We build handling cells for foundries and vehicle plants, where one robot must serve several machines in a row.
We need a six-axis industrial robot arm that travels on a floor track.

1. Volume is 60 a year. The works cost should stay below EUR 150,000 each, without the control cabinet.
2. Payload is 400 kg, with its centre of mass up to 250 mm ahead of the tool face and 150 mm off that face's axis.
3. Reach is at least 3.3 m from the arm's vertical axis to the wrist centre, all round in a full circle.
4. Speeds are 80 deg/s on the three main axes, 110, 110 and 180 deg/s on the wrist axes, and 1 m/s on the track. Track travel is at least 6.5 m.
5. The track and its drive fit a floor strip of 11 x 2.1 m. No delivered piece is longer than 6 m.
6. Floors vary by up to 20 mm along the strip and take M20 anchors. A 100 kg fitter must be able to walk on the track.
7. The arm comes off the track in one lift, by a 4 t fork truck with tines of 150 x 60 mm.
8. Existing tools fit ISO 9409-1-200-6-M12, with a 125 mm pilot and a 12 mm dowel.
9. Our cabinet beside the track gives seven 400 V servo outputs and 24 V for brakes. Every axis must hold when power fails.
10. If control is lost at full speed and load, the track and the arm's turning axis must still be stopped mechanically.
11. It runs two shifts indoors, in metal dust. The wrist is hosed down (IP67); the rest of the arm is IP54.
12. It returns to a taught point within 1 mm.
13. We are a machine builder with our own machining, fabrication and assembly. Regular suppliers cast, forge, mould, extrude, cut gears, harden and grind, and we buy drives and bearings from catalogues.

---

**What 400 kg at full stretch asks**

1. **Load cases.** The load's centre lies 550 mm ahead of the wrist centre and 150 off axis. That gives 400 x 9.81 x 0.57 = 2.2 kNm at the wrist, plus about 0.2 for the wrist's own front end. With the forearm level, the elbow drive holds about 11.3 kNm and the shoulder bears 13.4 kNm (estimates).

2. **Arm lengths.** The shoulder stands 410 mm ahead of the turning axis. The lower arm is 1,120 long, and the forearm is 2,180 long and 250 above the elbow. The angle between the arms is kept within 20 to 160 degrees. Reach is then 410 + 1,120 sin 81 + 2,180 cos 11 + 250 sin 11 = 3,704 mm.

**Keeping weight off the elbow**

3. **The elbow drive sits at the shoulder.** A crank and a rear link, with 600 mm arms, work the forearm. The alternative is a drive at the elbow. It would brace itself on the lower arm, and so pass the forearm's 11.3 kNm on to the shoulder drive, which already holds 7.5 of its rated 9.4. The crank takes that moment straight to the turret. The link costs range, as its pull rises from about 26 kN with the arms square to 26 / sin 20 = 76 kN at either limit.

4. **Springs carry half of the lower arm's moment.** Without them 13.4 kNm would face a 9.4 kNm drive. Two coil springs in cans pull between the elbow pin and studs 235 mm above the shoulder. With the arm level each is compressed 299 mm, so 2 x 51 x 299 x 0.230 m = 7.0 kNm. That leaves the drive 6.4 there, and 7.5 at most, with the arm about 30 degrees above level. The crank's tail and the cast counterweight on it balance most of the forearm's own weight.

5. **The wrist motors stand behind the elbow.** At the wrist their 51 kg would add 51 x 9.81 x 2.18 = 1.1 kNm, nearly all of the elbow drive's margin of 1.2, and cables would cross a hosed joint. Three nested shafts run through the forearm instead. The outer one turns at 1,650 rpm. On one 2.1 m span, loaded by the inner two, it would whirl at about 1,700, so a bearing stands at the forearm joint. Three thin bearings steady each inner shaft.

**Seven drives**

6. Rated torque is the motor's stall torque x ratio x 0.8.

| Axis | Working | Rated | Motor speed |
|---|---|---|---|
| J1, turn | 40 x 275 | 8.8 kNm | 3,670 rpm |
| J2, shoulder | 40 x 295 | 9.4 kNm | 3,930 |
| J3, elbow | 53 x 295 | 12.5 kNm | 3,930 |
| J4, J5 | 22 x 162 | 2.8 kNm | 2,970 |
| J6 | 22 x 100 | 1.75 kNm | 3,000 |
| Track | 40 x 15 / 0.05 m | 9.6 kN | 2,870 |

The large motors allow 4,000 rpm and the small ones 3,000. Bought cycloidal reducers bring their own main bearings, and are centred in close-fitting seats in the castings. J1's reducer is hollow, for the cables.

**A full circle without twisting the cables**

7. **A stop that swings.** A fixed stop leaves a dead sector. Here a block on the turret pushes a 50 mm steel dog through 30 degrees each way before it meets a cast horn, so J1 has 370 degrees. In an overrun the dog bends, and is then renewed.

8. **A spiral loom.** A loom standing on the axis would twist 185 degrees within about half a metre, too much for a braided trunk. Instead the 28 mm trunk lies as a clock spring in a room 38 mm high under the reducer, and winds on a drum that turns with the turret. The price is that the arm must be lifted off to renew it.

**Nine metres of track**

9. **Length.** Travel 7,550, carriage 1,150 over its strikers, two buffers 250 and gaps 50 make 9,000 mm. It splits into sections of 5 and 4 m for delivery.

10. **Rack and pinion.** A ball screw of 40 mm lead would need 1,500 rpm, but an 8 m screw with a 57 mm core whirls at about 110. The pinion runs along hardened module 4 racks, oiled by a felt pinion.

11. **Flat rails and stud rollers.** Profile guides would also carry the arm, but need a finer bed. The cost aim settles it for hardened flat bars with twenty catalogue rollers. Eccentric collars take up the play.

12. **Feet.** At the drives' peaks a corner's two upper rollers press with about 42 kN each. On a levelling screw 72 mm outside the beam that is 84 x 0.072 = 6.0 kNm. A bare 170 x 25 mm plate would see 340 MPa and yield; two 130 mm gussets bring it to about 35.

13. **Covers.** Aluminium tread sheets lie on 50 x 12 mm bars that span 685 mm. One fitter on one bar gives 1,000 x 685 / 4 / 1,200 = 143 MPa.

**Materials and making at 60 a year**

- Turret, base, lower arm, crank and wrist are sand-cast ductile iron. Patterns pay at this volume and dies do not. A welded turret would put seams where the link's pull twists the cheek; the casting sweeps into the apron there on R100.
- Elbow housing and forearm are sand-cast A356-T6, as iron would weigh 2.6 times as much. Hardened washers protect the flange under its sixteen M12 screws.
- Bed: sawn box section and cut plate, welded, with rail and rack seats milled afterwards from above.
- Gears: 16MnCr5, hobbed, case-hardened and ground. Pins and shafts: 42CrMo4.
- Springs: shot-peened, as they reach about 590 MPa at every full stroke.
- Sheet parts: laser-cut and bent, but the tread covers punched and embossed. Encoder caps: moulded.
- Bought: motors with spring brakes, reducers, bearings, seals, rollers, buffers, energy chain and sockets.

**Cables**

- An energy chain on the far side feeds five coded sockets on the base. Its upper run glides on a shelf.
- The harness climbs the lower arm to the wrist motors, clamped on both sides of each joint. Nothing electric crosses the wrist.

**Assembly and service**

1. Set, join and level the bed. Fit rails and racks against their shoulders, then covers and chain shelf.
2. Roll the carriage on from one end and set its rollers. Fit end plates and buffers.
3. Build turret, J1 reducer, base and loom upside down, turn them over and bolt them to the carriage. Slide the track pinion into mesh.
4. Hang lower arm and crank between the cheeks. Fit the shoulder drives from outside.
5. Build forearm and wrist on a bench and hoist them on. Fit pins, link, counterweight and balancers.
6. Plug in the motors, grease, zero and test. The shoulder motors come off from outside, and the wrist motors once their hood is off. Each takes its brake along, and what it held would fall. So the tool comes off first, and the wrist is turned to hang straight down, where it cannot drop. For a shoulder motor the lower arm is set upright and the forearm level. The M24 plug in each shoulder plate then gives way to a locking screw from the arm's kit, whose 20 mm nose reaches into a counterbore of the reducer's case. The arm is let down against the nose, which has 6 mm of play, before the motor comes off. The screws also fit at every 22.5 degrees from there. Without load the lower arm needs at most 4.0 kNm, so a nose bears 4.0 / 0.213 = 19 kN and bends with 19,000 x 17 / 785 = 410 MPa, where tempered 42CrMo4 stands 650.

**Check against the brief**

1. Cost: not costed, which must be done from suppliers' prices before release. Flat rails, sand castings, sawn sections and catalogue drives serve it.
2. Payload: the drives' torque is met by calculation, except on J3. J4 and J5 hold 2.4 of 2.8 kNm, J6 0.6 of 1.75, J2 about 7.5 of 9.4. J3's 11.3 of 12.5 leaves under a tenth on estimated weights, so it must be summed again from the finished parts' weights. The castings' life under the link's pull is to be tested.
3. Reach and circle: met, 3,704 mm and 370 degrees.
4. Speeds: the motors' rpm are met for each axis alone, as the table shows. The torque they still give there isn't shown, and must be checked on their speed curves before the motors are ordered. The inner wrist shafts also turn with the axes before them, so J6 gives up about 1 % when all three run flat out. Travel: met, 7.55 m.
5. Strip: met, 9.55 x 1.87 m, as the chain's tray runs on 0.5 m past one end of the bed. Longest piece: met, a 5.24 m cover frame.
6. Floor: met, 26 mm of levelling and M20 pads. Walking: bars met, with 143 MPa where even S235 stands 235; the 3 mm sheet between them is to be tested.
7. Lift: missed as folded. The arm weighs 3,150 kg and the pockets are 168 x 88 mm inside, but the folded arm overhangs them and keeps the truck's mast away, which lowers what the truck can lift. The counterweight holds it about 1 m from the arm's centre of mass (estimate), where a 4 t truck, rated at 0.5 m and with its axle another 0.5 m back, lifts 4,000 x 1.0 / 1.5 = 2,670 kg. Raising the counterweight swings the lower arm forward and gains little, so the truck must come from the front, under the raised forearm. The cheeks let it within about 0.7 m there (estimate), where it lifts 4,000 x 1.0 / 1.2 = 3,330 kg; the mast's headroom and the arm's centre of mass must still be checked.
8. Tool face: met, with six M12 and a 12 mm dowel hole on a 200 mm circle, and a 125 mm pilot.
9. Supply: met, with seven 400 V motors. Every motor has a 24 V spring brake, but no brake torque is specified yet. J3's must hold about 11,300 / 295 = 38 Nm; the others are to be worked out likewise, and holding is to be tested.
10. Runaway: track to be tested, J1 missed. The track brings 2.2 kJ of motion and 2.2 from its drive, against 5.6 in two buffers. The dog should take about 12 kJ in 13 degrees, against 10.4 of motion and 22 kNm x 0.227 = 5.0 from the drive. As these are estimates, it must be strengthened for 15.4 x 1.2 = 18.5 kJ, and its pin, horns and block to match.
11. Sealing and two-shift life: to be tested, once the life of bearings, gears and springs has been calculated.
12. Repeatability: to be tested.

Weak spots that remain: the foundry must keep the large radii at the J3 cheek and the crank's fork, or the link's pull will tire them; J2 and J3 limit each other; and the springs depend on their peening. A cracked casting or a broken spring could drop the arm, so both radii are gauged and crack-tested on every casting, and J2's brake must hold with one spring broken.

The model that follows lacks the stronger dog, the locking screws and a proven lifting pose, and all three hold up its release. So do the costing and the brakes' torque; the brake check itself comes with the first arm.

design.py (build123d, millimetres) builds the pieces and their assembly, and ends with product, the parts list, where each made piece names the folder of its shop programs. Its other words: bodies: what moves as one, the first standing still; joins: how the copies of a body hold; joints: a tree, each at 0 in the pose drawn; stops: copies that meet at the end of a range; loops: pins that close a linkage; couples: gears, screws, belts and cables; followers: pushed along until they touch; springs: their two ends; order: each copy with the way it comes from, and how far; show: about six seconds of the product at work; stands: false if it is held, hung or bolted down; mounted: what a wall, door or bench holds; pushed: stays until it is moved on; yearly: how many are made in a year; spec: the ratings, loads, sizes and flows of such a product; drives: what moves each axis; tools: tool points with their payload; harnesses: wires and cables with their ends, holds and runs, cut to length. Part 1 of 6:

FILE: design.py
"""Long-reach 400 kg six-axis arm with a parallel link, on a covered rack-and-pinion floor track."""

import math
from bisect import bisect
from collections import namedtuple
from contextlib import contextmanager
from functools import cache
from itertools import accumulate

from build123d import *


Cut = namedtuple("Cut", "kind points out d depth inner", defaults=[0])  # a machined feature, see cutter()
Round = namedtuple("Round", "start outside inside", defaults=[()])  # a turned shape: (diameter, up to z) steps
Gear = namedtuple("Gear", "module teeth face bore hub length key set_screw", defaults=[0, 0, None, 0])
Motor = namedtuple("Motor", "square flange length pilot pcd screw shaft shaft_length cap")
Reducer = namedtuple("Reducer", "d length pilot pcd count screw grip carrier carrier_pcd carrier_count carrier_screw hub ratio clusters nose", defaults=[(), 0])
Bearing = namedtuple("Bearing", "bore d width")

# ---------------------------------------------------------------- shop sizes
DRAFT, STOCK, LEAD_IN = 1.5, 3, 1
EDGE_BREAK = 0.4  # on cut edges that a hand meets
FACED_EDGE = 8  # a cast boss is rounded so far that facing leaves it a blunt rim
PRESS, SEAT, PLAY = 0.08, 0.012, 0.06  # on the diameter: shrunk in; a k5 seat; a turned part that slips in
CUP_FIT, RING_FIT = 0.06, 0.02  # bores under size: R7 for a taper roller cup, N7 for a ball bearing
MILLED_PLAY = 0.2  # a large recess that centres no drive is milled so much wider; the seats of motors and reducers are H7
FLOAT = 0.1  # along an axis
TOOLING_D = 8  # holes by which large castings are screwed to the fixture
PILOT = 4  # depth of every centring recess
BACKLASH = 0.06  # a gear, in modules
PITCH = {3: 0.5, 4: 0.7, 5: 0.8, 6: 1, 8: 1.25, 10: 1.5, 12: 1.75, 16: 2, 20: 2.5, 24: 3, 36: 1.5, 50: 1.5, 80: 2}
TAP_DRILL = {3: 2.5, 4: 3.3, 5: 4.2, 6: 5, 8: 6.8, 10: 8.5, 12: 10.2, 16: 14, 20: 17.5, 24: 21, 36: 34.5}
CLEAR = {3: 3.4, 4: 4.5, 5: 5.5, 6: 6.6, 8: 9, 10: 11, 12: 13.5, 16: 17.5, 20: 22, 24: 25}
SINK = {6: 13.44, 8: 17.92}  # ISO 10642 heads
KEYS = {20: (6, 6, 3.5), 24: (8, 7, 4), 35: (10, 8, 5), 40: (12, 6, 3.9), 50: (14, 9, 5.5), 65: (18, 7, 4.8)}  # DIN 6885 by shaft: width, height, seat depth; the low form on the tubes, 40 and 65

# ---------------------------------------------------------------- axes
# Every link has its own frame: X forward or along the link, Y to the arm's left, Z up.
CARRIAGE_TOP = 500
SHOULDER_X, SHOULDER_Z = 410, 940
LOWER_LENGTH, CRANK_LENGTH = 1120, 600
ELBOW_RISE, FOREARM_LENGTH, FLANGE_X = 250, 2180, 300
J1, J2, J3, J5 = -4, -61, -9, -120

# ---------------------------------------------------------------- bed
BED_END, LONG_SECTION = 2110, 5000
SHORT_SECTION = 4000
BED_JOINT = BED_END - LONG_SECTION
BED_START = BED_JOINT - SHORT_SECTION
BED_HALF, BED_BOTTOM = 600, 52
BEAM = (140, 250, 10)  # box sections: width, height, wall
CROSS_MEMBER, POST = (60, 160, 5), (30, 30)
BEARER, STRINGER, STRINGER_Y = (60, 15), (50, 12), (155, 470)  # flat bars, so that the covers bear a step
BEAM_Y, BEAM_TOP, BED_INNER = BED_HALF - BEAM[0] / 2, BED_BOTTOM + BEAM[1], BED_HALF - BEAM[0]
CROSS_Z, POST_Y = 155, 200
BAYS = 12
BAY = (BED_END - BED_START - BEARER[0]) / BAYS
STATIONS = [BED_END - BEARER[0] / 2 - BAY * k for k in range(BAYS + 1)]
COVER_Z, COVER_WIDTH, COVER_T, COVER_GAP = 445, 1060, 3, 2
COVER_SCREW_X, BEARER_Z = 15, COVER_Z - STRINGER[1] - BEARER[1]
POST_LENGTH = BEARER_Z - CROSS_Z - CROSS_MEMBER[1] / 2
TREAD, TREAD_PITCH, TREAD_COUNT = (32, 4, 1.5), 52, (13, 20)  # raised bars: length, width, height
LONG_FEET = list(accumulate([250, 650, 800, 800, 800, 800, 650]))
SHORT_FEET = list(accumulate([250, 650, 700, 800, 700, 650]))
FOOT_W, FOOT_OUT, FOOT_UNDER, FOOT_T, FOOT_SCREW_OUT = 170, 145, 100, 25, 72
GUSSET_OUT, GUSSET_H, GUSSET_T, GUSSET_NOSE, GUSSET_X = 135, 130, 15, 15, 70
PAD_L, PAD_W, PAD_T, ANCHOR_X = 300, 150, 20, 120
JACK_THREAD, JACK_HEX, JACK_HEX_H, JACK_H, JACK_NUT = 36, 30, 12, 81, (55, 18)  # a foot can be set 7 lower or 19 higher
END_PLATE_T, END_PLATE_Z = 25, (50, 458)
END_BOLT_Y, END_BOLT_Z = (-400, -300, 300, 400), 205
FISH_PLATE, FISH_Z, FISH_SCREW_X = (280, 90, 15), 135, (40, 110)
NUT_PLATE, BED_EARTH = (130, 60, 20), (BED_JOINT + 570, BED_HALF, 110)
RAIL_L, RAIL_W, RAIL_T, RAIL_EDGE, RAIL_SCREW_Y, RAIL_SCREW_PITCH = 3000, 160, 25, 420, 490, 200
RAIL_SEAT, RAIL_SHOULDER, RAIL_GRIP = (1000, 120, 13), (12, 20), 12  # each rail is pushed against the seat's milled shoulder, then screwed down
RAIL_UNDER = BEAM_TOP + RAIL_SEAT[2]
RAIL_TOP, BUTT_GAP = RAIL_UNDER + RAIL_T, 0.2
RACK_TEETH, RACK_W, RACKS, RACK_SCREW_Y, RACK_SCREWS = 79, 40, range(-4, 5), 14, 6
LEDGE_W, LEDGE_H, LEDGE_TOP, RACK_OFF, LEDGE_SHOULDER = 35, 25, 215, 6, 30  # the racks lie against a milled shoulder, and are spaced at their butts with a toothed gauge
RACK_GUARD, RACK_GUARD_Z, RACK_GUARD_SCREW_Z, RACK_GUARD_PITCH = (50, 20, 3), 269, 11, 1000  # an angle that roofs the teeth

# ---------------------------------------------------------------- carriage
CARRIAGE_X, CARRIAGE_L, CARRIAGE_T, CARRIAGE_FAR = -60, 1100, 38, 690
DRIVE_EAR = (-330, 810)  # the plate is wider under the drive
# Each side's hanger and skirt are one L, screwed into a rebate under the plate. The screws press that joint with 35 MPa; a corner's 44 kN at full reach eases its edge by 18.
SKIRT_T, SKIRT_Z, SKIRT_REBATE, SKIRT_SCREWS, SKIRT_SCREW_PITCH, SKIRT_COUNTERBORE = 60, 346, 2, 18, 60, 19
ROLLER_D, ROLLER_W, ROLLER_STUD, ROLLER_STUD_L, ROLLER_COLLAR = 72, 29, 24, 49.5, (28, 22)  # NUKRE72
# Each roller is set on the track by its eccentric collar, 1 each way, with the next tread cover off: a key in the stud's end holds it while a ring spanner tightens the nut.
ROLLER_WALL, ROLLER_KEY, ROLLER_PRELOAD, SPANNER_ROOM = 25, 14, 0.03, 38
BLOCK_X, BLOCK_FACE, BLOCK_L, BLOCK_T, BLOCK_TOP, BLOCK_HEAD, BLOCK_LUG = 325, 415, 450, 60, 412, 304, (230, 245)
ROLLER_X, SIDE_ROLLER_X = 80, 185  # two over and two under the rail at each corner: 42 and 33 kN each at the drives' peaks
HANGER_TOP, HANGER_Z, HANGER_SCREW_X, HANGER_DOWEL_X, HANGER_NOTCH = 411, 379, (-136, 0, 136), (-24, 24), (80, 34)
STRIKER_T, STRIKER_SCREW_Y, WIPER_T, WIPER_GRIP = 25, (472, 517), 6, 0.2
DOWEL_D, DOWEL_L, DOWEL_GRIP = 12, 60, 11.97  # the piece that keeps a dowel is reamed under size
DOWEL_SLIDE = 2  # the second dowel of a pair lies in a slot that is so much longer than wide
BUFFER_D, BUFFER_L, BUFFER_Y, BUFFER_Z = 125, 125, 340, 345  # a pair takes 5.6 kJ; an overrun at full speed and peak force brings 4.4
TRACK_PINION = Gear(4, 25, 40, 50, 76, 80)
DRIVE_X, DRIVE_Y = -490, BED_HALF + RACK_OFF + RACK_W + TRACK_PINION.module * (TRACK_PINION.teeth / 2 - 1)
GEARBOX_D, GEARBOX_FLANGE, GEARBOX_PCD, GEARBOX_DOWN, GEARBOX_UP, GEARBOX_RATIO = 150, 210, 250, 202, 30, 15
GEARBOX_AXIS, GEARBOX_HEAD, GEARBOX_REACH = 50, 100, 145  # the motor lies on its side and points away from the arm, under the counterweight's swing
GEARBOX_SLIDE = 14  # the pinion is lowered past the rack guard, then slid into mesh
FELT_PINION, FELT_AXLE, PINION_GUARD, PINION_GUARD_Z = Gear(4, 18, 40, 12.2), 12, (-105, 150, -36, 96), 200  # guard: x and y from and to, about the pinion
TRAVEL = (-6100, 1450)
CHAIN_Y, CHAIN_Z, CHAIN_R, CHAIN_W, CHAIN_H, CHAIN_LINK = 895, 43, 150, 120, 78, 91
CHAIN_FIXED_X, CHAIN_MOVING_X, CHAIN_BEND_X = -3200, -300, -4050
CHAIN_END_L, CHAIN_SCREW_Y, CHAIN_DRIVER, CHAIN_DRIVER_Y = 60, 70, (120, 80, 6), (BED_HALF, 980)
TRAY_L, TRAY_W, TRAY_H, TRAY_T, TRAY_BEND, TRAY_SPLIT = 2250, 176, 45, 4, 4, -2900
# The upper run sags onto a shelf that the bed carries; the moving end passes SHELF_GAP above it
SHELF_GAP, RAMP_L, RAMP_W, RAMP_LAND, RAMP_ANGLE = 10, 300, 150, 25, 15
SHELF_Z = 2 * CHAIN_R - SHELF_GAP
BRACKET_X, BRACKET_T, BRACKET_BEND, BRACKET_FOOT = range(-2480, 1600, 800), 8, 12, 60  # between the feet
BRACKET_Z, BRACKET_SCREWS = (85, 165), [(40, 102), (40, 148)]  # the arm lies under the pinion guard

# ---------------------------------------------------------------- motors and reducers
BIG_MOTOR = Motor(174, 20, 225, 114.3, 200, 12, 35, 70, 56)
LONG_MOTOR = BIG_MOTOR._replace(length=375)
SMALL_MOTOR = Motor(130, 14, 250, 110, 145, 8, 24, 55, 48)
J1_REDUCER = Reducer(500, 150, 350, 460, 20, 16, 95, 410, 330, 16, 16, 160, 85)
SHOULDER_REDUCER = Reducer(460, 174, 380, 426, 16, 16, 115, 370, 284, 18, 16, 70, 295, (60, 180, 300))
J4_REDUCER = Reducer(300, 79, 220, 270, 16, 10, 40, 230, 196, 16, 10, 90, 90, nose=26)  # the nose lies in the forearm
J5_REDUCER = Reducer(294, 90, 220, 268, 16, 10, 40, 230, 200, 15, 12, 70, 90, (-102, 0, 102))
J6_REDUCER = Reducer(250, 75, 180, 222, 12, 10, 45, 196, 156, 12, 10, 40, 100)
CLUSTER_PITCH = 12  # degrees
BOARD_T, BOARD_RISE, BOARD_PLUG_X, ENCODER_LEAD_X = 1.6, 16, 30, 53
BOARD = [(x, s * y, 2) for s in (1, -1) for x, y in ((45, 22), (22, 45), (-22, 45), (-45, 22))[::s]]
BOARD_SCREWS = [(32, 24), (32, -24), (-36, 0)]
CAP_WALL, CAP_FOOT, CAP_EDGE, GASKET_T, GASKET_SQUEEZE = 3, 4, 18, 1, 0.2
CAP_SCREW_IN, CAP_NOTCH, CAP_NOTCH_WALL, CAP_FILLET = 9, 5, 2.5, CAP_WALL / 2  # notch: its half width
# Both sockets are sealed into the motor's housing: angle, from its back, thread, height.
BIG_SOCKETS, SMALL_SOCKETS = {"power": (0, 30, 40, 18), "encoder": (-90, 30, 12, 11)}, {"power": (0, 30, 23, 18), "encoder": (0, 80, 12, 11)}
MOTOR_SOCKETS = {BIG_MOTOR: BIG_SOCKETS, LONG_MOTOR: BIG_SOCKETS, SMALL_MOTOR: SMALL_SOCKETS}

# ---------------------------------------------------------------- base and turret
# Outlines are (x, y, radius) circles that a band runs round, anticlockwise; a negative radius is an inside corner.
BASE_FOOT = [(450, -145, 60), (450, 145, 60), (270, 281, 80), (-340, 291, 70), (-340, -291, 70), (270, -281, 80)]
BASE_FOOT_T, BASE_TOP, BASE_SEAT, BASE_CEILING = 35, 200, 135, 98
BASE_CONE = [(0, 20), (335, 20), (292, 170, 20), (280, BASE_TOP, 8), (0, BASE_TOP)]
BASE_NOSE, BASE_NOSE_H = [(470, -95, 30), (470, 95, 30), (230, 120, 30), (230, -120, 30)], 145
BASE_NOSE_TAPS, BASE_DRAIN = [(x, s * 30, z) for x, z in ((497, 45), (493, 110)) for s in (1, -1)], (38, 297, 146)  # the drain empties the well round the reducer
BASE_BACK, BASE_BOX_HALF, BASE_WINDOW = -500, 215, (170, 25, 168)  # window: half width, sill, head
BASE_RIBS, BASE_RIB_T, BASE_RIB_ROOT, BASE_RIB_Z = [(462, 33), (440, 51), (400, 120)], 26, 270, (20, 48, 168)  # ribs: reach, angle
BASE_SCREWS = [(x, s * y) for x, y in ((410, 190), (205, 324), (-150, 324), (-372, 262)) for s in (1, -1)]
EYES, EYE_Z = [(radius, s * angle) for radius, angle in ((432, 42), (400, 131)) for s in (1, -1)], 55
PANEL_W, PANEL_Z, PANEL_T = 400, (4, 194), 4
PANEL_SCREWS = [(s * 187, z) for s in (1, -1) for z in (20, 100, 180)]
SOCKET_CUTOUT, SOCKET_FIRST, SOCKET_PITCH, SOCKET_Z = (35, 86), -150, 55, 70  # housing size 16 B, low enough for the counterweight to pass over the hoods
PANEL_SOCKETS = {name: (SOCKET_FIRST + k * SOCKET_PITCH, SOCKET_Z) for k, name in enumerate(("signal", "wrist supply", "J3 supply", "J2 supply", "J1 supply"))}
PANEL_BATTERY = (135, SOCKET_Z)
LOOM_ARM_T, LOOM_ARM_ROOT, LOOM_CLIP, LOOM_Y = 6, (130, 160), (-345, 72), 100  # the loom is clamped to this arm on the bench, and goes in and out with the panel
PANEL_EARTH, EARTH_RING_T = (187, 60), 1.2
DECK_UNDER = BASE_SEAT + J1_REDUCER.length
DECK_R, DECK_TOP, DOME_TOP, GEAR_ROOF, J1_SEAT = 335, 340, 362, 338, 372
CHEEK_IN, CHEEK_OUT, CHEEK_R, CHEEK_BORE, J3_PLATE_ROOM = 240, 295, 325, 480, 1.5
FAR_CHEEK = [(SHOULDER_X, SHOULDER_Z, CHEEK_R + 6), (101, 520, 30), (110, 370, 30), (350, 385, 45), (490, 565, 80)]
NEAR_WALL = [(150, 830, 30), (35, 785, -50), (-125, 680, 35), (-125, 370, 35), (150, 370, 30)]  # its top blends into the J3 cheek
# Rows of a lofted body: place along it, from and to across it, half width, fullness.
BOWL = [(305, -315, 328, 318, 2), (345, -290, 440, 305, 2.5), (430, -235, 520, 288, 3.4), (500, -195, 572, 282, 4.5), (572, -170, 618, 280, 5.5)]
BOWL_ROOM = [(DECK_TOP, -215, 395, 240, 2.8), (430, -205, 485, 248, 3.6), (500, -200, 532, 246, 4.8), (590, -200, 560, 236, 6)]
APRON_TOP, TURRET_SILL = 570, 385
CHEEK_ROOT_R, CHEEK_ROOT_X, CHEEK_ROOT_L = 100, 300, 500  # the link's pull twists the J3 cheek, whose inner face therefore sweeps into the apron
CHEEK_WINDOW, CHEEK_WINDOW_D, GLAND = (205, 612), 64, (80, 16)
GLAND_RING, GLAND_SCREWS = Bearing(60, 120, 2), [(0, s * 51, 0) for s in (1, -1)]
APRON_WINDOW = (32, 443, 471)  # half width, sill, head
ZERO_PAD_R, ZERO_PAD_ANGLES = 313, (-65, -59)  # on each cheek, about the shoulder
# Each buffer is met about a degree beyond the controller's limit.
SHOULDER_STOPS, STOP_PAD = [(585, 45, APRON_TOP), (585, -45, APRON_TOP)], (60, 30)  # J2 forward
REAR_STOP, CRANK_STOP = (100, -198, 960), (-236, 0, TURRET_SILL)  # J2 back and J3 up
REAR_STOP_EAR = [(190, 800, 10), (190, 965, 10), (81, 965, 10), (81, 895, 10)]
STOP_LUG, STOP_LUG_HALF = [(470, 277, 15), (470, 343, 15), (300, 343, 15), (300, 277, 15)], 115
LUG_POCKET, LUG_POCKET_HALF = (305, 430, 210, 296), 95  # cored from below; x and z: from, to
# J1's stop. The turret's block swings a dog on the base aside, so that J1 has more than a full turn; at 186 degrees the dog lies against a cast horn.
# In an overrun it bends round the horn at 19 kNm, takes 12 kJ in 13 degrees of J1, and is then renewed
DOG_X, DOG_Z, DOG_L, DOG_EYE, DOG_T, DOG_TAPER, DOG_SWING = -300, 202, 236, 42, 50, 7, 30
DOG_PIN, DOG_PIN_CORE, DOG_PIN_DEPTH, DOG_PLAY, HORN_D, HORN_REACH = 50, 42, 66, 0.3, 80, 75
STOP_BLOCK, STOP_BLOCK_T = [(s * y, z, 5) for s in (1, -1) for y, z in ((30, 205), (30, 256), (48, 274), (48, 350))[::s]], 40
STOP_BLOCK_SCREWS = [(y, z) for y in (-28, 28) for z in (290, 330)]
POCKET, POCKET_X, POCKET_Z = (180, 100, 6), (-290, 500), 482
POCKET_LUG, POCKET_LUG_X, POCKET_SCREW_Z = (90, 135, 25), (100, 400), 556
CENTRE_GEAR, J1_PINION = Gear(3, 110, 25, 124), Gear(3, 34, 30, 35, 60, 66)
J1_MOTOR_ANGLE, CENTRE_GEAR_Z, CENTRE_GEAR_PCD = -108, 300, 142
TUBE_TOP, TUBE_BORE = 356, 100
CABLE_TUBE, CABLE_TUBE_PCD = Round(BASE_CEILING - 8, [(150, BASE_CEILING), (110 - PLAY, TUBE_TOP)], [(TUBE_BORE, TUBE_TOP)]), 132
# Under the reducer the loom lies like a clock spring, in a flat room between a pan on the base and the flange of a drum that turns with the turret
PAN_Z, PAN_D, PAN_T, PAN_RIM_H, PAN_RIM_START, PAN_RIM_BEND, PAN_LAND = 26, 570, 2, 40, 175, 320, 2  # the rim is open where the loom comes in
PAN_EAR_D, PAN_EAR_PLAY, PAN_CORNER, PAN_EARS = 48, 1, 2, [(310, s * angle) for angle in (60, 135) for s in (1, -1)]
DRUM_Z, DRUM_T, DRUM_FLANGE_D, DRUM_D, DRUM_H = 64, 3, 560, 200, 33
DRUM_START, DRUM_BENDS, DRUM_STEP = 100, (260, 100), 35  # a snail: its second bend stands out by the step, and leads the next turn over the clip
DRUM_AT, DRUM_LOOP_R, DRUM_CLIPS = (10, 40), 70, {"drum": 0, "liner": 125}  # off the axis, so that the loom has room to loop round to the liner, held at these angles
# The liner hangs from the turret, clear of the tube, and carries the drum. Its screws are spaced unevenly, so that both ends fit one way only
LINER_D, LINER_BORE, LINER_MOUTH, LINER_SPIGOT, LINER_PLAY = 97, 65, 2, 72, 0.5
LINER_FLANGE_D, LINER_FLANGE_T, LINER_RECESS, LINER_PCD, DRUM_PCD, LINER_ANGLES = 162, 8, 3, 142, 85, (60, 140, 230, 320)
LINER_SEAT = DOME_TOP - LINER_RECESS
LINER_TOP = LINER_SEAT + LINER_FLANGE_T
TUBE_LINER = Round(DRUM_Z, [(LINER_SPIGOT, DRUM_Z + DRUM_T), (LINER_D, LINER_SEAT), (LINER_FLANGE_D, LINER_TOP)], [(LINER_BORE, LINER_TOP)])

# ---------------------------------------------------------------- shoulder, lower arm, crank and link
HUB_FACE = CHEEK_OUT - PILOT - SHOULDER_REDUCER.length
PLATE_D, PLATE_PCD, PLATE_SCREWS, PLATE_T, PLATE_SEAT, PLATE_CROWN = 580, 520, 20, 27, 35, 56
HUB_R, HUB_HALF, SLOT = 281, 232, (-62, 122)
# The J3 reducer slides into the lower arm's leg bearing, which centres it and floats on it lengthwise; its plate has room in the cheek to follow, and is tightened last.
LEG_BEARING = Bearing(460, 500, 20)
LOWER_ARM = [(-70, -262, -100, 215, 6), (20, -288, 60, 221, 6), (150, -312, 160, 219, 5), (250, -316, 95, 205, 4.5), (350, -308, 32, 182, 4),
             (450, -294, 18, 163, 3.6), (600, -262, 42, 152, 3.4), (800, -206, 70, 165, 3.6), (950, -160, 94, 181, 4.5), (1110, -120, 116, 185, 5)]
LOWER_WALL, LOWER_TOOLING = 20, [(300, 196, -210), (330, 190, -110), (740, 163, -80), (880, 176, -110)]
LOWER_LUG = [(50, -317, 20), (195, -317, 20), (215, -285, 20), (25, -250, 20)]
LOWER_LUG_TAPS = [(x, -105, -337) for x in (130, 180)]  # for a block that narrows J2's range
REAR_LUG = [(343, 97, 12), (257, 57, 12), (257, 0, 12), (380, 0, 12)]
REAR_LUG_CORE = [(305, 35, 18), (330, 42, 18)]
LINK_STOP, LINK_BUFFER = (560, 0, 52), (80, 80)  # an eye of the rear link meets it at each limit of the angle between the arms
EAR_R, EAR_IN, EAR_OUT, ELBOW_SEAT = 132, 135, 192, 147
ARM_WINDOW = [(520, -120, 38), (600, -108, 38)]
HUB_WINDOW = [(200, -108, 26), (262, -140, 26)]  # for the cables
ELBOW_BEARING, LINK_BEARING = Bearing(80, 140, 28.25), Bearing(50, 90, 21.75)  # 30216, 30210
ELBOW_CAP_PCD, LINK_CAP_PCD, CONE_NOSE = 170, 112, 2
SEALS = {60: Bearing(60, 80, 8), 65: Bearing(65, 85, 10), 70: Bearing(70, 90, 10), 80: Bearing(80, 100, 10), 110: Bearing(110, 130, 12)}
PIVOT_SEALS = {ELBOW_BEARING: SEALS[110], LINK_BEARING: SEALS[60]}
FORK_IN, FORK_OUT, LINK_SEAT, LINK_HALF, LINK_EYE = 52, 100, 62, 46, 64
LINK_BAR = [(30, -48, 48, 34, 3), (140, -36, 36, 27, 3), (560, -38, 38, 27, 3), (980, -36, 36, 27, 3), (1090, -48, 48, 34, 3)]
# x, y from and to, z from and to
CRANK_BODY = [(-1120, -248, 248, -56, 128), (-950, -192, 192, -90, 122), (-780, -108, 108, -105, 100), (-680, -94, 94, -115, 92),
              (-500, -92, 96, -125, 92), (-300, -2, 108, -140, 115), (-90, 34, 110, -195, 195)]
CRANK_EAR_R = 25  # at the root of the fork's far ear, which carries half of the link's pull
WEIGHT_X, WEIGHT_HALF, WEIGHT_WALL, CRANK_FLANGE_T = -1140, 330, 52, 36
WEIGHT = [(-1147, 137, 20), (-1350, 132, 25), (-1385, 95, 25), (-1385, -80, 25), (-1310, -140, 25), (-1252, -140, 25), (-1147, -55, 20)]
WEIGHT_SCREWS = [(s * y, z) for s in (1, -1) for y, z in ((296, 105), (296, 45), (296, -15), (264, -38))]

# ---------------------------------------------------------------- balancers
EYE_RISE, BALANCER_Y = 235, 392
CAN_D, CAN_WALL, CAN_TOP, CAN_END, LID_T, LID_PCD, VENT_PCD = 290, 16, 75, 765, 25, 274, 200
EYE_W, EYE_T, EYE_NOSE, EYE_BORE, EYE_PIN = 84, 50, 44, 55, 50
ROD_D, ROD_SHOULDER, ROD_THREAD, PISTON_T = 36, 705, 24, 25
ROD_WIPER, ROD_WIPER_SEAT = Bearing(ROD_D, 52, 7), LID_T + 8
SPRING_WIRE, SPRING_D, SPRING_COILS, SPRING_FREE = 26, 254, 7.5, 600  # 51CrV4, shot-peened, ends ground; 51 N/mm

# ---------------------------------------------------------------- forearm
HOUSING_BACK, ARM_JOINT, J4_FACE = -330, 960, 1825
HOUSING = [(HOUSING_BACK - STOCK, -135, 198, 225, 2.5), (-240, -136, 197, 224, 2.5), (-70, -139, 178, 186, 2.7), (130, -137, 142, 148, 2.4), (450, -132, 130, 132, 2), (930, -134, 134, 134, 2)]
HOUSING_WALL, GEAR_ROOM_WALL, BULKHEAD = 17, 24, (-274, -242)
TAIL = [(0, -ELBOW_RISE, 95), (110, -95, 30), (-200, -95, 30), (-330, -105, -40), (-CRANK_LENGTH, -ELBOW_RISE, 78)]
LUG_HALF = 130
EQUIPMENT_PADS, EQUIPMENT_Y, HOSE_BOSSES = [(-230, 190), (-15, 155)], 120, [(94, 158, -15), (-50, 186, -15), (-165, 219, 55), (-283, 229, 55)]  # tapped for the user's valves and hose clips
TUBE_R, JOINT_R, JOINT_T, JOINT_PCD, JOINT_SCREWS, JOINT_PILOT = 135, 163, 36, 297, 16, 250
JOINT_WASHER = Bearing(13, 20, 2)  # the screws are tightened to 80 Nm; hardened ISO 7092 washers keep their heads from sinking into the A356-T6 flange
HOOD = [(-232, -185), (-232, 100), (-100, 232), (100, 232), (232, 100), (232, -185)]  # its inside, as y and z
HOOD_BACK, HOOD_T, HOOD_BEND = -760, 2, 3
MOTOR_PLATE_T, MOTOR_PLATE_NOTCH, J6_SPACER, SPACER_SPIGOT = 25, (112, -140), 90, 58
MOTOR_FACE = HOUSING_BACK - MOTOR_PLATE_T
RIM_DOWEL_D, RIM_DOWEL_L, RIM_DOWEL_GRIP = 8, 32, 7.97  # two fix the plate on the housing, and so the gears' centre distance
J4_GEAR, J5_GEAR = Gear(2.5, 72, 14, 65, 81, 27, KEYS[24]), Gear(2.5, 72, 14, 40, 52, 25, KEYS[24])  # narrow keys bear longer in these short hubs
J4_PINION, J5_PINION = Gear(2.5, 40, 20, 24, 44, 66), Gear(2.5, 40, 20, 24, 44, 42)
WRIST_MOTOR_Y = J4_GEAR.module * (J4_GEAR.teeth + J4_PINION.teeth) / 2
B6004, B6304, B6008, B6013, B6016 = Bearing(20, 42, 12), Bearing(20, 52, 15), Bearing(40, 68, 15), Bearing(65, 100, 18), Bearing(80, 125, 22)
B2520, B61708 = Bearing(20, 25, 4), Bearing(40, 50, 6)
RETAINER, RETAINER_PCD, MID_RIM_T = Bearing(93, 133, 3), 117, 6
J4_WALL, J4_PORT_X = (J4_FACE - 70, J4_FACE - 55), J4_FACE - 40  # closes the J4 reducer's grease room

# ---------------------------------------------------------------- wrist
WRIST_BACK = J4_FACE + J4_REDUCER.length - FOREARM_LENGTH
WRIST_FLANGE_X, WRIST_FLANGE_R = -245, 123
J5_FACE, WRIST_NEAR, J6_FACE = -76, 126, 205
J5_FLANGE_Y, J5_FLANGE_R, BARREL_R, BARREL_BORE = -50, 124, 88, 77
WRIST_RETAINER, WRIST_RETAINER_PCD = Bearing(117, 164, 5), 144
NECK = [(-255, 80, 72, 2.4), (-215, 76, 64, 2.5), (-150, 74, 61, 2.6), (-95, 74, 62, 3), (-20, 74, 64, 3)]  # x, half width, half height, fullness
YOKE_IN, YOKE_T = J5_FACE - J5_REDUCER.length, 37
YOKE_ARM = [(0, 0, 147), (183, -85, 20), (183, 85, 20)]
YOKE_SCREWS = [(x, s * z) for s in (1, -1) for x, z in ((166, 16), (166, 58), (189, 36), (187, 84))]
YOKE_DOWELS = [(166, 84), (166, -84)]
J5_BEVEL, J6_BEVEL = Gear(3.5, 30, 15, 40, 64, 110), Gear(3.5, 20, 16, 20, 36, 62, set_screw=45)  # mitre gears; length from the apex
J5_KEY, J6_KEY = 40, 32  # lengths; 85 MPa on their flanks at the motors' peak
CROSS_GEAR, IDLER = Gear(2.5, 30, 16, 20, 36, 34), Gear(2.5, 30, 16, B6004.d + PLAY)
CROSS_STEP = CROSS_GEAR.module * CROSS_GEAR.teeth
CASE_IN, CASE_FLOOR, CASE_OUT, CASE_COVER_T, CASE_RIM = 132, 142, 171, 6, 14
CASE = [(0, 0, 94), (2 * CROSS_STEP, 0, 70)]
CARTRIDGE_IN, CROSS_BEARING, CARTRIDGE_OUT, CARTRIDGE_PCD = 64, 131, 148, 95
TOOL_PCD, TOOL_PILOT = 200, 125  # ISO 9409-1-200-6-M12
CLIP_W, CLIP_T, CLIP_LEG = 20, 3, 12
TRUNK_D, BRANCH_D, CHAIN_BUNDLE_D, GLAND_D = 28, 26, 53, {"J2": 34, "J3": 27}  # cable bundles
SLOT_GUIDE_D = 45


# ================================================================ sketches, bodies and machined features
SIDES = {"+Z": ((0, 0, 1), (1, 0, 0)), "-Z": ((0, 0, -1), (1, 0, 0)), "+Y": ((0, 1, 0), (1, 0, 0)),
         "-Y": ((0, -1, 0), (1, 0, 0)), "+X": ((1, 0, 0), (0, 1, 0)), "-X": ((-1, 0, 0), (0, 1, 0))}
ORIGIN = (0, 0, 0)
SLOPE = math.tan(math.radians(DRAFT))
ON_FLOOR = (Align.CENTER, Align.CENTER, Align.MIN)


def side(at, out):
    """The plane through a point that looks toward one side."""
    return Plane(at, x_dir=SIDES[out][1], z_dir=SIDES[out][0])


def spot(at, out="+Z", spin=0):
    return side(at, out).location * Rot(0, 0, spin)


def polar(radius, angle):
    return radius * math.cos(math.radians(angle)), radius * math.sin(math.radians(angle))


def bolt_circle(at, out, pcd, count, start=0, skip=()):
    return [tuple(side(at, out).from_local_coords(polar(pcd / 2, start + 360 * k / count))) for k in range(count) if k not in skip]


def carrier_holes(reducer, at, out):
    """The screws of a reducer's carrier: evenly round, or in clusters between its crankshafts."""
    if not reducer.clusters:
        return bolt_circle(at, out, reducer.carrier_pcd, reducer.carrier_count)
    each = reducer.carrier_count // len(reducer.clusters)
    return [bolt_circle(at, out, reducer.carrier_pcd, 1, middle + CLUSTER_PITCH * (k - (each - 1) / 2))[0] for middle in reducer.clusters for k in range(each)]


def outline(corners):
    """A polygon; a third number rounds that corner."""
    points, ends, arcs = [Vector(c[0], c[1]) for c in corners], [], []
    for k, corner in enumerate(corners):
        p = points[k]
        if len(corner) < 3:
            ends.append((p, p))
            continue
        a, b = (points[k - 1] - p).normalized(), (points[(k + 1) % len(points)] - p).normalized()
        half = math.acos(a.dot(b)) / 2
        ends.append((p + a * corner[2] / math.tan(half), p + b * corner[2] / math.tan(half)))
        arcs.append(Edge.make_three_point_arc(ends[-1][0], p + (a + b).normalized() * corner[2] * (1 / math.sin(half) - 1), ends[-1][1]))
    face = Face(Wire(arcs + [Edge.make_line(ends[k - 1][1], ends[k][0]) for k in range(len(ends))]))
    return face if face.normal_at().Z > 0 else -face


def band(circles, grow=0):
    """The outline that a band takes round circles."""
    circles = [(Vector(x, y), r + grow) for x, y, r in circles]
    normals = [math.degrees(math.atan2((q - p).Y, (q - p).X) - math.acos((r - s) / (q - p).length)) for (p, r), (q, s) in zip(circles, circles[1:] + circles[:1])]
    edges = []
    for k, (p, r) in enumerate(circles):
        a, b, (q, s) = normals[k - 1], normals[k], circles[(k + 1) % len(circles)]
        middle = a + (b - a) % 360 / 2 if r > 0 else a - (a - b) % 360 / 2
        edges += [Edge.make_three_point_arc(*(p + Vector(polar(r, t)) for t in (a, middle, b))), Edge.make_line(p + Vector(polar(r, b)), q + Vector(polar(s, b)))]
    return Face(Wire(edges))


def box_band(x0, x1, y0, y1, r):
    return [(x1 - r, y0 + r, r), (x1 - r, y1 - r, r), (x0 + r, y1 - r, r), (x0 + r, y0 + r, r)]


def slot_band(x_size, y_size):
    r = min(x_size, y_size) / 2
    return [(s * (x_size / 2 - r), s * (y_size / 2 - r), r) for s in (1, -1)]


def spun(corners, at=ORIGIN, out="+Z"):
    """A solid of revolution from (radius, height) corners."""
    return side(at, out).location * Solid.revolve(Plane.XZ * outline(corners), 360, Axis.Z)


def ring(inner, outer, z0, z1):
    return spun([(inner / 2, z0), (outer / 2, z0), (outer / 2, z1), (inner / 2, z1)])


def drawn(circles, height, edge=0, plane=Plane.XY, draft=DRAFT):
    """An outline drawn out of a plane with draft, its far edge rounded."""
    with BuildPart() as slab:
        face = plane * band(circles)
        extrude(face, abs(height), taper=draft)
        if edge:
            fillet(slab.faces().sort_by(Axis(plane.origin, plane.z_dir))[-1].edges(), edge)
    return slab.part if height > 0 else slab.part.mirror(plane)


def across(circles, y0, y1, edge=0):
    """A side view (x, z) drawn both ways from the parting at y = 0."""
    halves = [drawn(circles, -y, edge, Plane.XZ) for y in (y0, y1) if y]
    return halves[0].fuse(halves[1]) if len(halves) > 1 else halves[0]


def boss(at, out, d, height, edge=3):
    """A cast boss that ends at a point."""
    return spun([(0, -height), (d / 2 + 2 * SLOPE * height, -height), (d / 2, 0, edge), (0, 0)], at, out)


def barrel(x, z, r, half, edge):
    """A cast barrel across the parting at y = 0."""
    return spun([(0, -half), (r - SLOPE * half, -half, edge), (r, 0), (r - SLOPE * half, half, edge), (0, half)], (x, 0, z), "+Y")


def section(x, y0, y1, z0, z1, fullness):
    """A superellipse across X, widest at z = 0 and leaning in from there by the draft."""
    y, half, edges = (y0 + y1) / 2, (y1 - y0) / 2, []
    turns = [k * math.pi / 400 for k in range(401)]
    rise = [math.sin(t) ** (2 / fullness) if 0 < k < 400 else 0 for k, t in enumerate(turns)]
    for high in (z1, z0):
        lean = SLOPE * abs(high)
        fine = [(x, y + (half - lean * r) * math.copysign(abs(math.cos(t)) ** (2 / fullness), math.cos(t)), high * r) for t, r in zip(turns, rise)]
        run = [0, *accumulate(math.dist(a, b) for a, b in zip(fine, fine[1:]))]
        spots = [(bisect(run, run[-1] * k / 16) - 1, run[-1] * k / 16) for k in range(1, 16)]
        inner = [Vector(fine[i]) + (Vector(fine[i + 1]) - Vector(fine[i])) * ((s - run[i]) / (run[i + 1] - run[i])) for i, s in spots]
        ways = [Vector(0, -lean, way * high).normalized() * (run[-1] / 16) for way in (1, -1)]
        edges.append(Edge.make_spline([Vector(fine[0]), *inner, Vector(fine[-1])], ways, parameters=list(range(17)), scale=False))
    return Wire(edges)


def evenly(rows, count=16):
    """Rows at even steps, on curves through the given ones that never overshoot."""
    steps = [b[0] - a[0] for a, b in zip(rows, rows[1:])]
    rates = [[(v - u) / h for u, v in zip(a, b)] for a, b, h in zip(rows, rows[1:], steps)]
    slopes = [rates[0], *([2 * p * q / (p + q) if p * q > 0 else 0 for p, q in zip(a, b)] for a, b in zip(rates, rates[1:])), rates[-1]]
    for i in range(count):
        x = rows[0][0] + sum(steps) * i / (count - 1)
        k = min(bisect([r[0] for r in rows], x), len(steps)) - 1
        t, h = (x - rows[k][0]) / steps[k], steps[k]
        yield [(1 + 2 * t) * (1 - t) ** 2 * a + t * (1 - t) ** 2 * h * p + t * t * (3 - 2 * t) * b + t * t * (t - 1) * h * q
               for a, b, p, q in zip(rows[k], rows[k + 1], slopes[k], slopes[k + 1])]


def lofted(rows, plane=Plane.XY):
    return Solid.make_loft([plane * section(*row) for row in evenly(rows)])


def limb(rows, wall=0, plane=Plane.XZ):
    """A body that is symmetric about the parting; with a wall, the room inside it."""
    return lofted([(x, a + wall, b - wall, wall - half, half - wall, fullness) for x, a, b, half, fullness in rows], plane)


def drill_profile(d, depth):
    return [(d / 2, -depth), (0, -depth - 0.3 * d)]


@cache
def cutter(kind, d, depth, inner):
    """What one feature takes away, from its face at z = 0.
    face, spigot, plane: stock above a round face, round a spigot, or above an oblong; bore: a seat with a lead-in; seat: a large one, finished to H7; recess: one without a lead-in;
    hole, ream, sink, tap: drilled holes; slot: a milled one, H7 in its width."""
    if kind == "plane":
        return Solid.extrude(band(box_band(-d[0] / 2, d[0] / 2, -d[1] / 2, d[1] / 2, inner / 2)), (0, 0, depth + 1))
    if kind == "slot":
        return Solid.extrude(band(slot_band(*d)), (0, 0, -depth))
    r = d / 2
    if kind in ("face", "spigot"):
        core = inner / 2 if kind == "spigot" else 0
        return spun([(core, 0), (r, 0), (r, depth), (core, depth)])
    if kind in ("bore", "seat"):
        return spun([(0, 0), (r + LEAD_IN, 0), (r, -LEAD_IN), (r, -depth), (0, -depth)])
    if kind == "recess":
        return spun([(0, 0), (r, 0), (r, -depth), (0, -depth)])
    if kind == "sink":
        return spun([(0, 0), (SINK[d] / 2, 0), (CLEAR[d] / 2, (CLEAR[d] - SINK[d]) / 2), *drill_profile(CLEAR[d], depth)])
    if kind == "tap":
        return spun([(0, 0), (r, 0), (r, -depth), (TAP_DRILL[d] / 2, -depth), *drill_profile(TAP_DRILL[d], depth + 2 * PITCH[d])])
    return spun([(0, 0), (r, 0), *drill_profile(d, depth)])


def machine(cuts):
    """Takes machined features off the part being built: faces, then seats, then holes."""
    batches = [[c for c in cuts if c.kind in kinds] for kinds in (("face", "spigot"), ("bore", "seat", "recess"), ("hole", "ream", "sink", "tap", "slot"))]
    for batch in filter(None, [[c] for c in cuts if c.kind == "plane"] + batches):
        add([spot(p, c.out) * cutter(c.kind, c.d, c.depth, c.inner) for c in batch for p in c.points], mode=Mode.SUBTRACT)


def dowel_seats(points, out, d, depth):
    """For a pair of dowels: a reamed hole, and a slot that points at it, so that both go in however their distance scatters."""
    hole, slot = points
    way = side(hole, out).to_local_coords(Vector(slot)).normalized()
    return [Cut("ream", [hole], out, d, depth), Cut("slot", [slot], out, tuple(d + DOWEL_SLIDE * round(abs(v)) for v in (way.X, way.Y)), depth)]


def contour(start, steps, way):
    """(radius, z) along turned steps with their edges chamfered; way is 1 outside and -1 in a bore."""
    points, lead = [], LEAD_IN / 2
    for k, (d, end) in enumerate(steps):
        drops = [min(lead, way * (d - steps[j][0]) / 2) if 0 <= j < len(steps) else lead for j in (k - 1, k + 1)]
        a, b = (drop if d and drop > 0.1 else 0 for drop in drops)
        points += [(d / 2 - way * a, start), (d / 2, start + a), (d / 2, end - b), (d / 2 - way * b, end)]
        start = end
    return [p for k, p in enumerate(points) if not k or math.dist(p, points[k - 1]) > 1e-6]


def half_section(shape):
    inside = contour(shape.start, shape.inside or [(0, shape.outside[-1][1])], -1)
    return Plane.XZ * outline(contour(shape.start, shape.outside, 1) + inside[::-1])


def turned(shape, cuts=()):
    with BuildPart() as piece:
        revolve(half_section(shape), Axis.Z)
        machine(cuts)
    return piece.part


def plate(face, thickness, cuts=()):
    with BuildPart() as piece:
        extrude(face, thickness)
        machine(cuts)
    return piece.part


def rims(face):
    """Its outline and its windows, without the screw holes."""
    return [wire for wire in face.wires() if len(wire.edges()) > 1]


def break_edges(faces):
    """Chamfers the rims of faces of the part being built."""
    chamfer([edge for face in faces for wire in rims(face) for edge in wire.edges()], EDGE_BREAK)


def eased_plate(face, thickness, cuts=()):
    """A plate with its cut edges broken on both sides."""
    with BuildPart() as piece:
        extrude(face, thickness)
        break_edges(piece.faces().filter_by(Plane(face)))
        machine(cuts)
    return piece.part


def oblong(x0, x1, y0, y1, r=0):
    return outline([(x, y, r) if r else (x, y) for x, y in ((x0, y0), (x1, y0), (x1, y1), (x0, y1))])


def box_section(size):
    width, height, wall = size
    with BuildSketch() as sketch:
        RectangleRounded(width, height, 1.5 * wall)
        RectangleRounded(width - 2 * wall, height - 2 * wall, 0.5 * wall, mode=Mode.SUBTRACT)
    return Plane.YZ * sketch.face()


def box_tube(size, length, cuts=()):
    """A length of box section along X."""
    return plate(box_section(size), length, cuts)


def casting(body, cores, cuts):
    with BuildPart() as piece:
        add(body)
        for core in cores:
            add(core, mode=Mode.SUBTRACT)
        machine(cuts)
    return piece.part


def keyway_top(d, size=None):
    _, height, seat = size or KEYS[d]
    return d / 2 + height - seat + 0.3


def keyway(d, z0, z1, size=None):
    """A hub's keyway, toward +X."""
    width = (size or KEYS[d])[0]
    return Solid.make_box(keyway_top(d, size), width, z1 - z0, Plane((0, -width / 2, z0)))


def key(d, z, length, size=None):
    """A round-ended parallel key (DIN 6885 A) where it lies in a shaft, toward +X."""
    width, height, seat = size or KEYS[d]
    ends = [(0, s * (length - width) / 2, width / 2) for s in (1, -1)]
    return Solid.extrude(side((d / 2 - seat, 0, z), "+X") * band(ends), (height, 0, 0))


def flank(module, teeth, radius):
    """Half the angle, in degrees, that an involute tooth takes at a radius."""
    pressure = math.radians(20)
    here = math.acos(min(1, module * teeth / 2 * math.cos(pressure) / radius))
    return math.degrees((math.pi / 2 - BACKLASH) / teeth + math.tan(pressure) - pressure - math.tan(here) + here)


def tooth_outline(module, teeth):
    """Involute teeth, the first on +X."""
    pitch = module * teeth / 2
    root, tip = pitch - 1.25 * module, pitch + module
    low = max(root + 0.45 * module, pitch * math.cos(math.radians(20)))
    hobbed = [(r, 180 / teeth - math.degrees(math.acos(root / r) - (math.sqrt(r * r - root * root) - 0.36 * module) / pitch)) for r in (root + 0.12 * module, root)]
    radii, edges = [low + (tip - low) * t for t in (0, 0.12, 0.35, 0.65, 1)], []
    for k in range(teeth):
        at = lambda r, s, n=k: Vector(polar(r, 360 * n / teeth + s * flank(module, teeth, r)))
        for s in (-1, 1):
            edges += [Edge.make_three_point_arc(*(at(r, s) for r in part)) for part in (radii[:3], radii[2:])]
        gap = [at(low, 1), *(polar(r, 360 * k / teeth + a) for r, a in hobbed), *(polar(r, 360 * (k + 1) / teeth - a) for r, a in hobbed[::-1]), at(low, -1, k + 1)]
        edges += [Edge.make_line(a, b) for a, b in ((at(tip, -1), at(tip, 1)), *zip(gap, gap[1:]))]
    return Face(Wire(edges))


def hub_tap(gear):
    """The hole for a hub's set screw, a quarter turn from the key."""
    m, z = (8, gear.length - 9) if gear.hub - gear.bore >= 20 else (6, gear.length - 5.5)
    return Cut("tap", [(0, gear.hub / 2, gear.set_screw or z)], "+Y", m, (gear.hub - gear.bore) / 2 + 3.5)


def spur_gear(gear, cuts=()):
    """Teeth from z = 0, the hub above them; a keyway if the bore takes a shaft."""
    length = gear.length or gear.face
    with BuildPart() as wheel:
        extrude(tooth_outline(gear.module, gear.teeth), gear.face, dir=(0, 0, 1))
        if gear.hub:
            revolve(half_section(Round(0, [(gear.hub, length)])), Axis.Z)
        add(spun([(0, 0), *contour(0, [(gear.bore, length)], -1), (0, length)]), mode=Mode.SUBTRACT)
        if gear.bore in KEYS:
            add(keyway(gear.bore, 0, length, gear.key), mode=Mode.SUBTRACT)
        machine(cuts)
    return wheel.part


def clip_reach(d):
    """From a P-clip's screw to the middle of its loop: sideways, and up from its seat."""
    return d / 2 + CLIP_LEG, d / 2 + CLIP_T


# ================================================================ bed
RAIL_STARTS = range(BED_START, BED_END, RAIL_L)
FISH_HOLES = [s * x for s in (1, -1) for x in FISH_SCREW_X]
SECTIONS = {"Long": (BED_JOINT, LONG_SECTION), "Short": (BED_START, SHORT_SECTION)}
BEAM_Z = BED_BOTTOM + BEAM[1] / 2


def rail_holes(length):
    return range(RAIL_SCREW_PITCH // 2, length, RAIL_SCREW_PITCH)


def guard_holes(length):
    return range(RACK_GUARD_PITCH // 2, length, RACK_GUARD_PITCH)

def beam_cuts(title, hand):
    """hand: -1 on the near side, 1 on the far side."""
    start, length = SECTIONS[title]
    fish = [(x, BEAM[0] / 2, FISH_Z - BEAM_Z) for x in (BED_JOINT + hole - start for hole in FISH_HOLES) if 0 < x < length]
    earth = [Cut("tap", [(BED_EARTH[0] - start, BEAM[0] / 2, BED_EARTH[2] - BEAM_Z)], "+Y", 8, BEAM[2] + 3)] if (title, hand) == ("Long", 1) else []
    guard = [Cut("tap", [(x, BEAM[0] / 2, RACK_GUARD_Z + RACK_GUARD_SCREW_Z - BEAM_Z) for x in guard_holes(length)], "+Y", 6, BEAM[2] + 3)] if hand > 0 else []
    brackets = [(x + dx - start, BEAM[0] / 2, z - BEAM_Z) for x in BRACKET_X for dx, z in BRACKET_SCREWS]
    shelf = [Cut("tap", brackets, "+Y", 10, BEAM[2] + 3)] if (title, hand) == ("Long", 1) else []
    return [Cut("tap", [(x, hand * (RAIL_SCREW_Y - BEAM_Y), BEAM[1] / 2) for x in rail_holes(length)], "+Z", 16, BEAM[2] + 4), Cut("hole", fish, "+Y", CLEAR[16], BEAM[0] + 2), *earth, *guard, *shelf]


def side_beam(title, hand):
    return box_tube(BEAM, SECTIONS[title][1], beam_cuts(title, hand))


END_MEMBER_CUTS = [Cut("hole", [(BED_INNER + y, CROSS_MEMBER[0] / 2, END_BOLT_Z - CROSS_Z) for y in END_BOLT_Y], "+Y", CLEAR[16], CROSS_MEMBER[0] + 2)]
RAIL_SEAT_CUTS = [Cut("tap", [(x - RAIL_SEAT[0] / 2, RAIL_SCREW_Y - BED_INNER, RAIL_SEAT[2]) for x in rail_holes(RAIL_SEAT[0])], "+Z", 16, RAIL_SEAT[2] + 4)]
NUT_PLATE_CUTS = [Cut("tap", [(x - sum(FISH_SCREW_X) / 2, 0, NUT_PLATE[2]) for x in FISH_SCREW_X], "+Z", 16, NUT_PLATE[2] + 4)]
POST_CUTS = [Cut("tap", [(0, 0, POST_LENGTH)], "+Z", 10, 20)]
BEARER_CUTS = [Cut("hole", [(s * POST_Y, 0, BEARER[1]) for s in (1, -1)], "+Z", 12, BEARER[1] + 2)]
STRINGER_JOINT = max(x for x in STATIONS if x < BED_JOINT)
STRINGERS = {"Long": (STRINGER_JOINT + COVER_GAP / 2, BED_END), "Short": (BED_START, STRINGER_JOINT - COVER_GAP / 2)}


def stringer_cuts(title):
    start, end = STRINGERS[title]
    return [Cut("tap", [(x + dx, 0, STRINGER[1]) for x in STATIONS[1:] for dx in (COVER_SCREW_X, BAY - COVER_SCREW_X) if start < x + dx < end], "+Z", 6, STRINGER[1] + 2)]


def stringer(title):
    return plate(oblong(*STRINGERS[title], -STRINGER[0] / 2, STRINGER[0] / 2), STRINGER[1], stringer_cuts(title))


@cache
def make_long_near_beam():
    return side_beam("Long", -1)


@cache
def make_long_far_beam():
    return side_beam("Long", 1)


@cache
def make_short_near_beam():
    return side_beam("Short", -1)


@cache
def make_short_far_beam():
    return side_beam("Short", 1)


@cache
def make_long_stringer():
    return stringer("Long")


@cache
def make_short_stringer():
    return stringer("Short")


def stepped_bar(x0, x1, corners, cuts):
    """A bar along X from the (y, z) corners of its section."""
    return plate(Plane.YZ.offset(x0) * outline(corners), x1 - x0, cuts)


@cache
def make_rail_seat():
    (length, width, thickness), (ledge, top) = RAIL_SEAT, RAIL_SHOULDER
    return stepped_bar(1 - length / 2, length / 2 - 1, [(0, 0), (width + ledge, 0), (width + ledge, top), (width, top), (width, thickness), (0, thickness)], RAIL_SEAT_CUTS)


@cache
def make_nut_plate():
    return plate(Rectangle(*NUT_PLATE[:2]), NUT_PLATE[2], NUT_PLATE_CUTS)


@cache
def make_cross_member():
    return box_tube(CROSS_MEMBER, 2 * BED_INNER)


@cache
def make_end_member():
    """Solid, as the end plate's bolts go through it."""
    return plate(Plane.YZ * Rectangle(*CROSS_MEMBER[:2]), 2 * BED_INNER, END_MEMBER_CUTS)


@cache
def make_cover_post():
    return plate(Rectangle(*POST), POST_LENGTH, POST_CUTS)


@cache
def make_cover_bearer():
    return plate(Rectangle(COVER_WIDTH, BEARER[0]), BEARER[1], BEARER_CUTS)


# A foot's pieces lie about its levelling screw, with the beam toward +y.
FOOT_CUTS = [Cut("tap", [(0, 0, FOOT_T)], "+Z", JACK_THREAD, FOOT_T + 4)]
PAD_CUTS = [Cut("tap", [(0, 0, PAD_T)], "+Z", 20, PAD_T + 6), Cut("hole", [(s * ANCHOR_X, 0, PAD_T) for s in (1, -1)], "+Z", CLEAR[20], PAD_T + 2)]


def foot_face():
    return oblong(-FOOT_W / 2, FOOT_W / 2, FOOT_SCREW_OUT - FOOT_OUT, FOOT_SCREW_OUT + FOOT_UNDER, 5)


def gusset_face():
    return outline([(0, 0), (GUSSET_OUT, 0), (GUSSET_OUT, GUSSET_NOSE), (GUSSET_NOSE, GUSSET_H), (0, GUSSET_H)])


def holed(face, points, d):
    with BuildSketch() as sketch:
        add(face)
        with Locations(*points):
            Circle(d / 2, mode=Mode.SUBTRACT)
    return sketch.face()


def pad_face():
    return oblong(-PAD_L / 2, PAD_L / 2, -PAD_W / 2, PAD_W / 2, 5)


FISH_CUTS = [Cut("hole", [(x, 0, FISH_PLATE[2]) for x in FISH_HOLES], "+Z", CLEAR[16], FISH_PLATE[2] + 2)]


def fish_plate_face():
    return oblong(-FISH_PLATE[0] / 2, FISH_PLATE[0] / 2, -FISH_PLATE[1] / 2, FISH_PLATE[1] / 2, 5)


def end_plate_face():
    low, high = END_PLATE_Z
    return outline([(-BED_HALF, low, 5), (BED_HALF, low, 5), (BED_HALF, high, 10), (-BED_HALF, high, 10)])


END_PLATE_CUTS = [Cut("hole", [(y, END_BOLT_Z, END_PLATE_T) for y in END_BOLT_Y], "+Z", CLEAR[16], END_PLATE_T + 2),
                  Cut("tap", [(s * BUFFER_Y, BUFFER_Z, END_PLATE_T) for s in (1, -1)], "+Z", 12, END_PLATE_T + 4)]


@cache
def make_foot_plate():
    return plate(foot_face(), FOOT_T, FOOT_CUTS)


@cache
def make_gusset():
    return plate(gusset_face(), GUSSET_T)


@cache
def make_floor_pad():
    return plate(pad_face(), PAD_T, PAD_CUTS)


@cache
def make_fish_plate():
    return plate(fish_plate_face(), FISH_PLATE[2], FISH_CUTS)


@cache
def make_end_plate():
    return eased_plate(end_plate_face(), END_PLATE_T, END_PLATE_CUTS)


RAIL_SCREWS = [(x - RAIL_L / 2, RAIL_SCREW_Y - RAIL_EDGE, RAIL_GRIP) for x in rail_holes(RAIL_L)]
RAIL_CUTS = [Cut("face", RAIL_SCREWS, "+Z", 26, RAIL_T - RAIL_GRIP), Cut("hole", RAIL_SCREWS, "+Z", CLEAR[16], RAIL_GRIP + 3)]


@cache
def make_rail():
    return plate(oblong((BUTT_GAP - RAIL_L) / 2, (RAIL_L - BUTT_GAP) / 2, 0, RAIL_W), RAIL_T, RAIL_CUTS)


RACK_PITCH = TRACK_PINION.module * math.pi
RACK_L = RACK_TEETH * RACK_PITCH
RACK_HOLES = [(RACK_L * (k + 0.5) / RACK_SCREWS, RACK_SCREW_Y) for k in range(RACK_SCREWS)]
RACK_CUTS = [Cut("hole", [(x, y, RACK_W) for x, y in RACK_HOLES], "+Z", CLEAR[12], RACK_W + 2)]
LEDGE_CUTS = [Cut("tap", [(x, y + RACK_OFF, LEDGE_H) for x, y in RACK_HOLES], "+Z", 12, LEDGE_H + 4)]
RACK_GUARD_CUTS = [Cut("hole", [(x, RACK_GUARD[2], RACK_GUARD_SCREW_Z) for x in guard_holes(RAIL_L)], "+Y", CLEAR[6], RACK_GUARD[2] + 2)]
LEDGE_SHORT = 20


@cache
def make_rack():
    """It starts and ends in the middle of a gap, so that lengths butt."""
    m, lean = TRACK_PINION.module, math.tan(math.radians(20))
    tip, root = (RACK_PITCH / 4 - BACKLASH * m / 2 + rise * lean for rise in (-m, 1.25 * m))
    floor = RACK_W - 2.25 * m
    teeth = [((k + 0.5) * RACK_PITCH + dx, y) for k in range(RACK_TEETH) for dx, y in ((-root, floor), (-tip, RACK_W), (tip, RACK_W), (root, floor))]
    return plate(outline([(BUTT_GAP, 0), (BUTT_GAP, floor), *teeth, (RACK_L - BUTT_GAP, floor), (RACK_L - BUTT_GAP, 0)]), RACK_W, RACK_CUTS)


@cache
def make_rack_ledge():
    corners = [(0, 0), (LEDGE_W, 0), (LEDGE_W, LEDGE_H), (RACK_OFF, LEDGE_H), (RACK_OFF, LEDGE_SHOULDER), (0, LEDGE_SHOULDER)]
    return stepped_bar(LEDGE_SHORT, RACK_L - LEDGE_SHORT, corners, LEDGE_CUTS)


@cache
def make_rack_guard():
    width, height, wall = RACK_GUARD
    return stepped_bar(1, RAIL_L - 1, [(0, 0), (width, 0), (width, wall), (wall, wall), (wall, height), (0, height)], RACK_GUARD_CUTS)


COVER_L = BAY - COVER_GAP
COVER_HOLES = [(s * (BAY / 2 - COVER_SCREW_X), t * STRINGER_Y[1]) for s in (1, -1) for t in (1, -1)]
TREAD_BARS = [((i - (TREAD_COUNT[0] - 1) / 2) * TREAD_PITCH, (j - (TREAD_COUNT[1] - 1) / 2) * TREAD_PITCH, 45 if (i + j) % 2 else -45)
              for i in range(TREAD_COUNT[0]) for j in range(TREAD_COUNT[1])]


def cover_face():
    return oblong(-COVER_L / 2, COVER_L / 2, -COVER_WIDTH / 2, COVER_WIDTH / 2)


@cache
def make_tread_cover():
    """The tread's bars are embossed, not rolled in"""
    length, width, height = TREAD
    with BuildPart() as bar:
        with BuildSketch():
            Rectangle(length + 2 * height, width + 2 * height)
        extrude(amount=height, taper=45)
    with BuildPart() as cover:
        add(eased_plate(cover_face(), COVER_T, [Cut("hole", [(x, y, COVER_T) for x, y in COVER_HOLES], "+Z", CLEAR[6], COVER_T + 1)]))
        for z, mode in ((COVER_T, Mode.ADD), (0, Mode.SUBTRACT)):
            add([Pos(x, y, z) * Rot(0, 0, angle) * bar.solid() for x, y, angle in TREAD_BARS], mode=mode, clean=False)
    return cover.part


TRAY_CUTS = [Cut("hole", [(CHAIN_FIXED_X + CHAIN_END_L / 2 - TRAY_SPLIT + TRAY_L, s * CHAIN_SCREW_Y, TRAY_T) for s in (1, -1)], "+Z", 6, TRAY_T + 2)]
SHELF_IN, SHELF_OUT = (CHAIN_Y - BED_HALF + s * RAMP_W / 2 for s in (-1, 1))
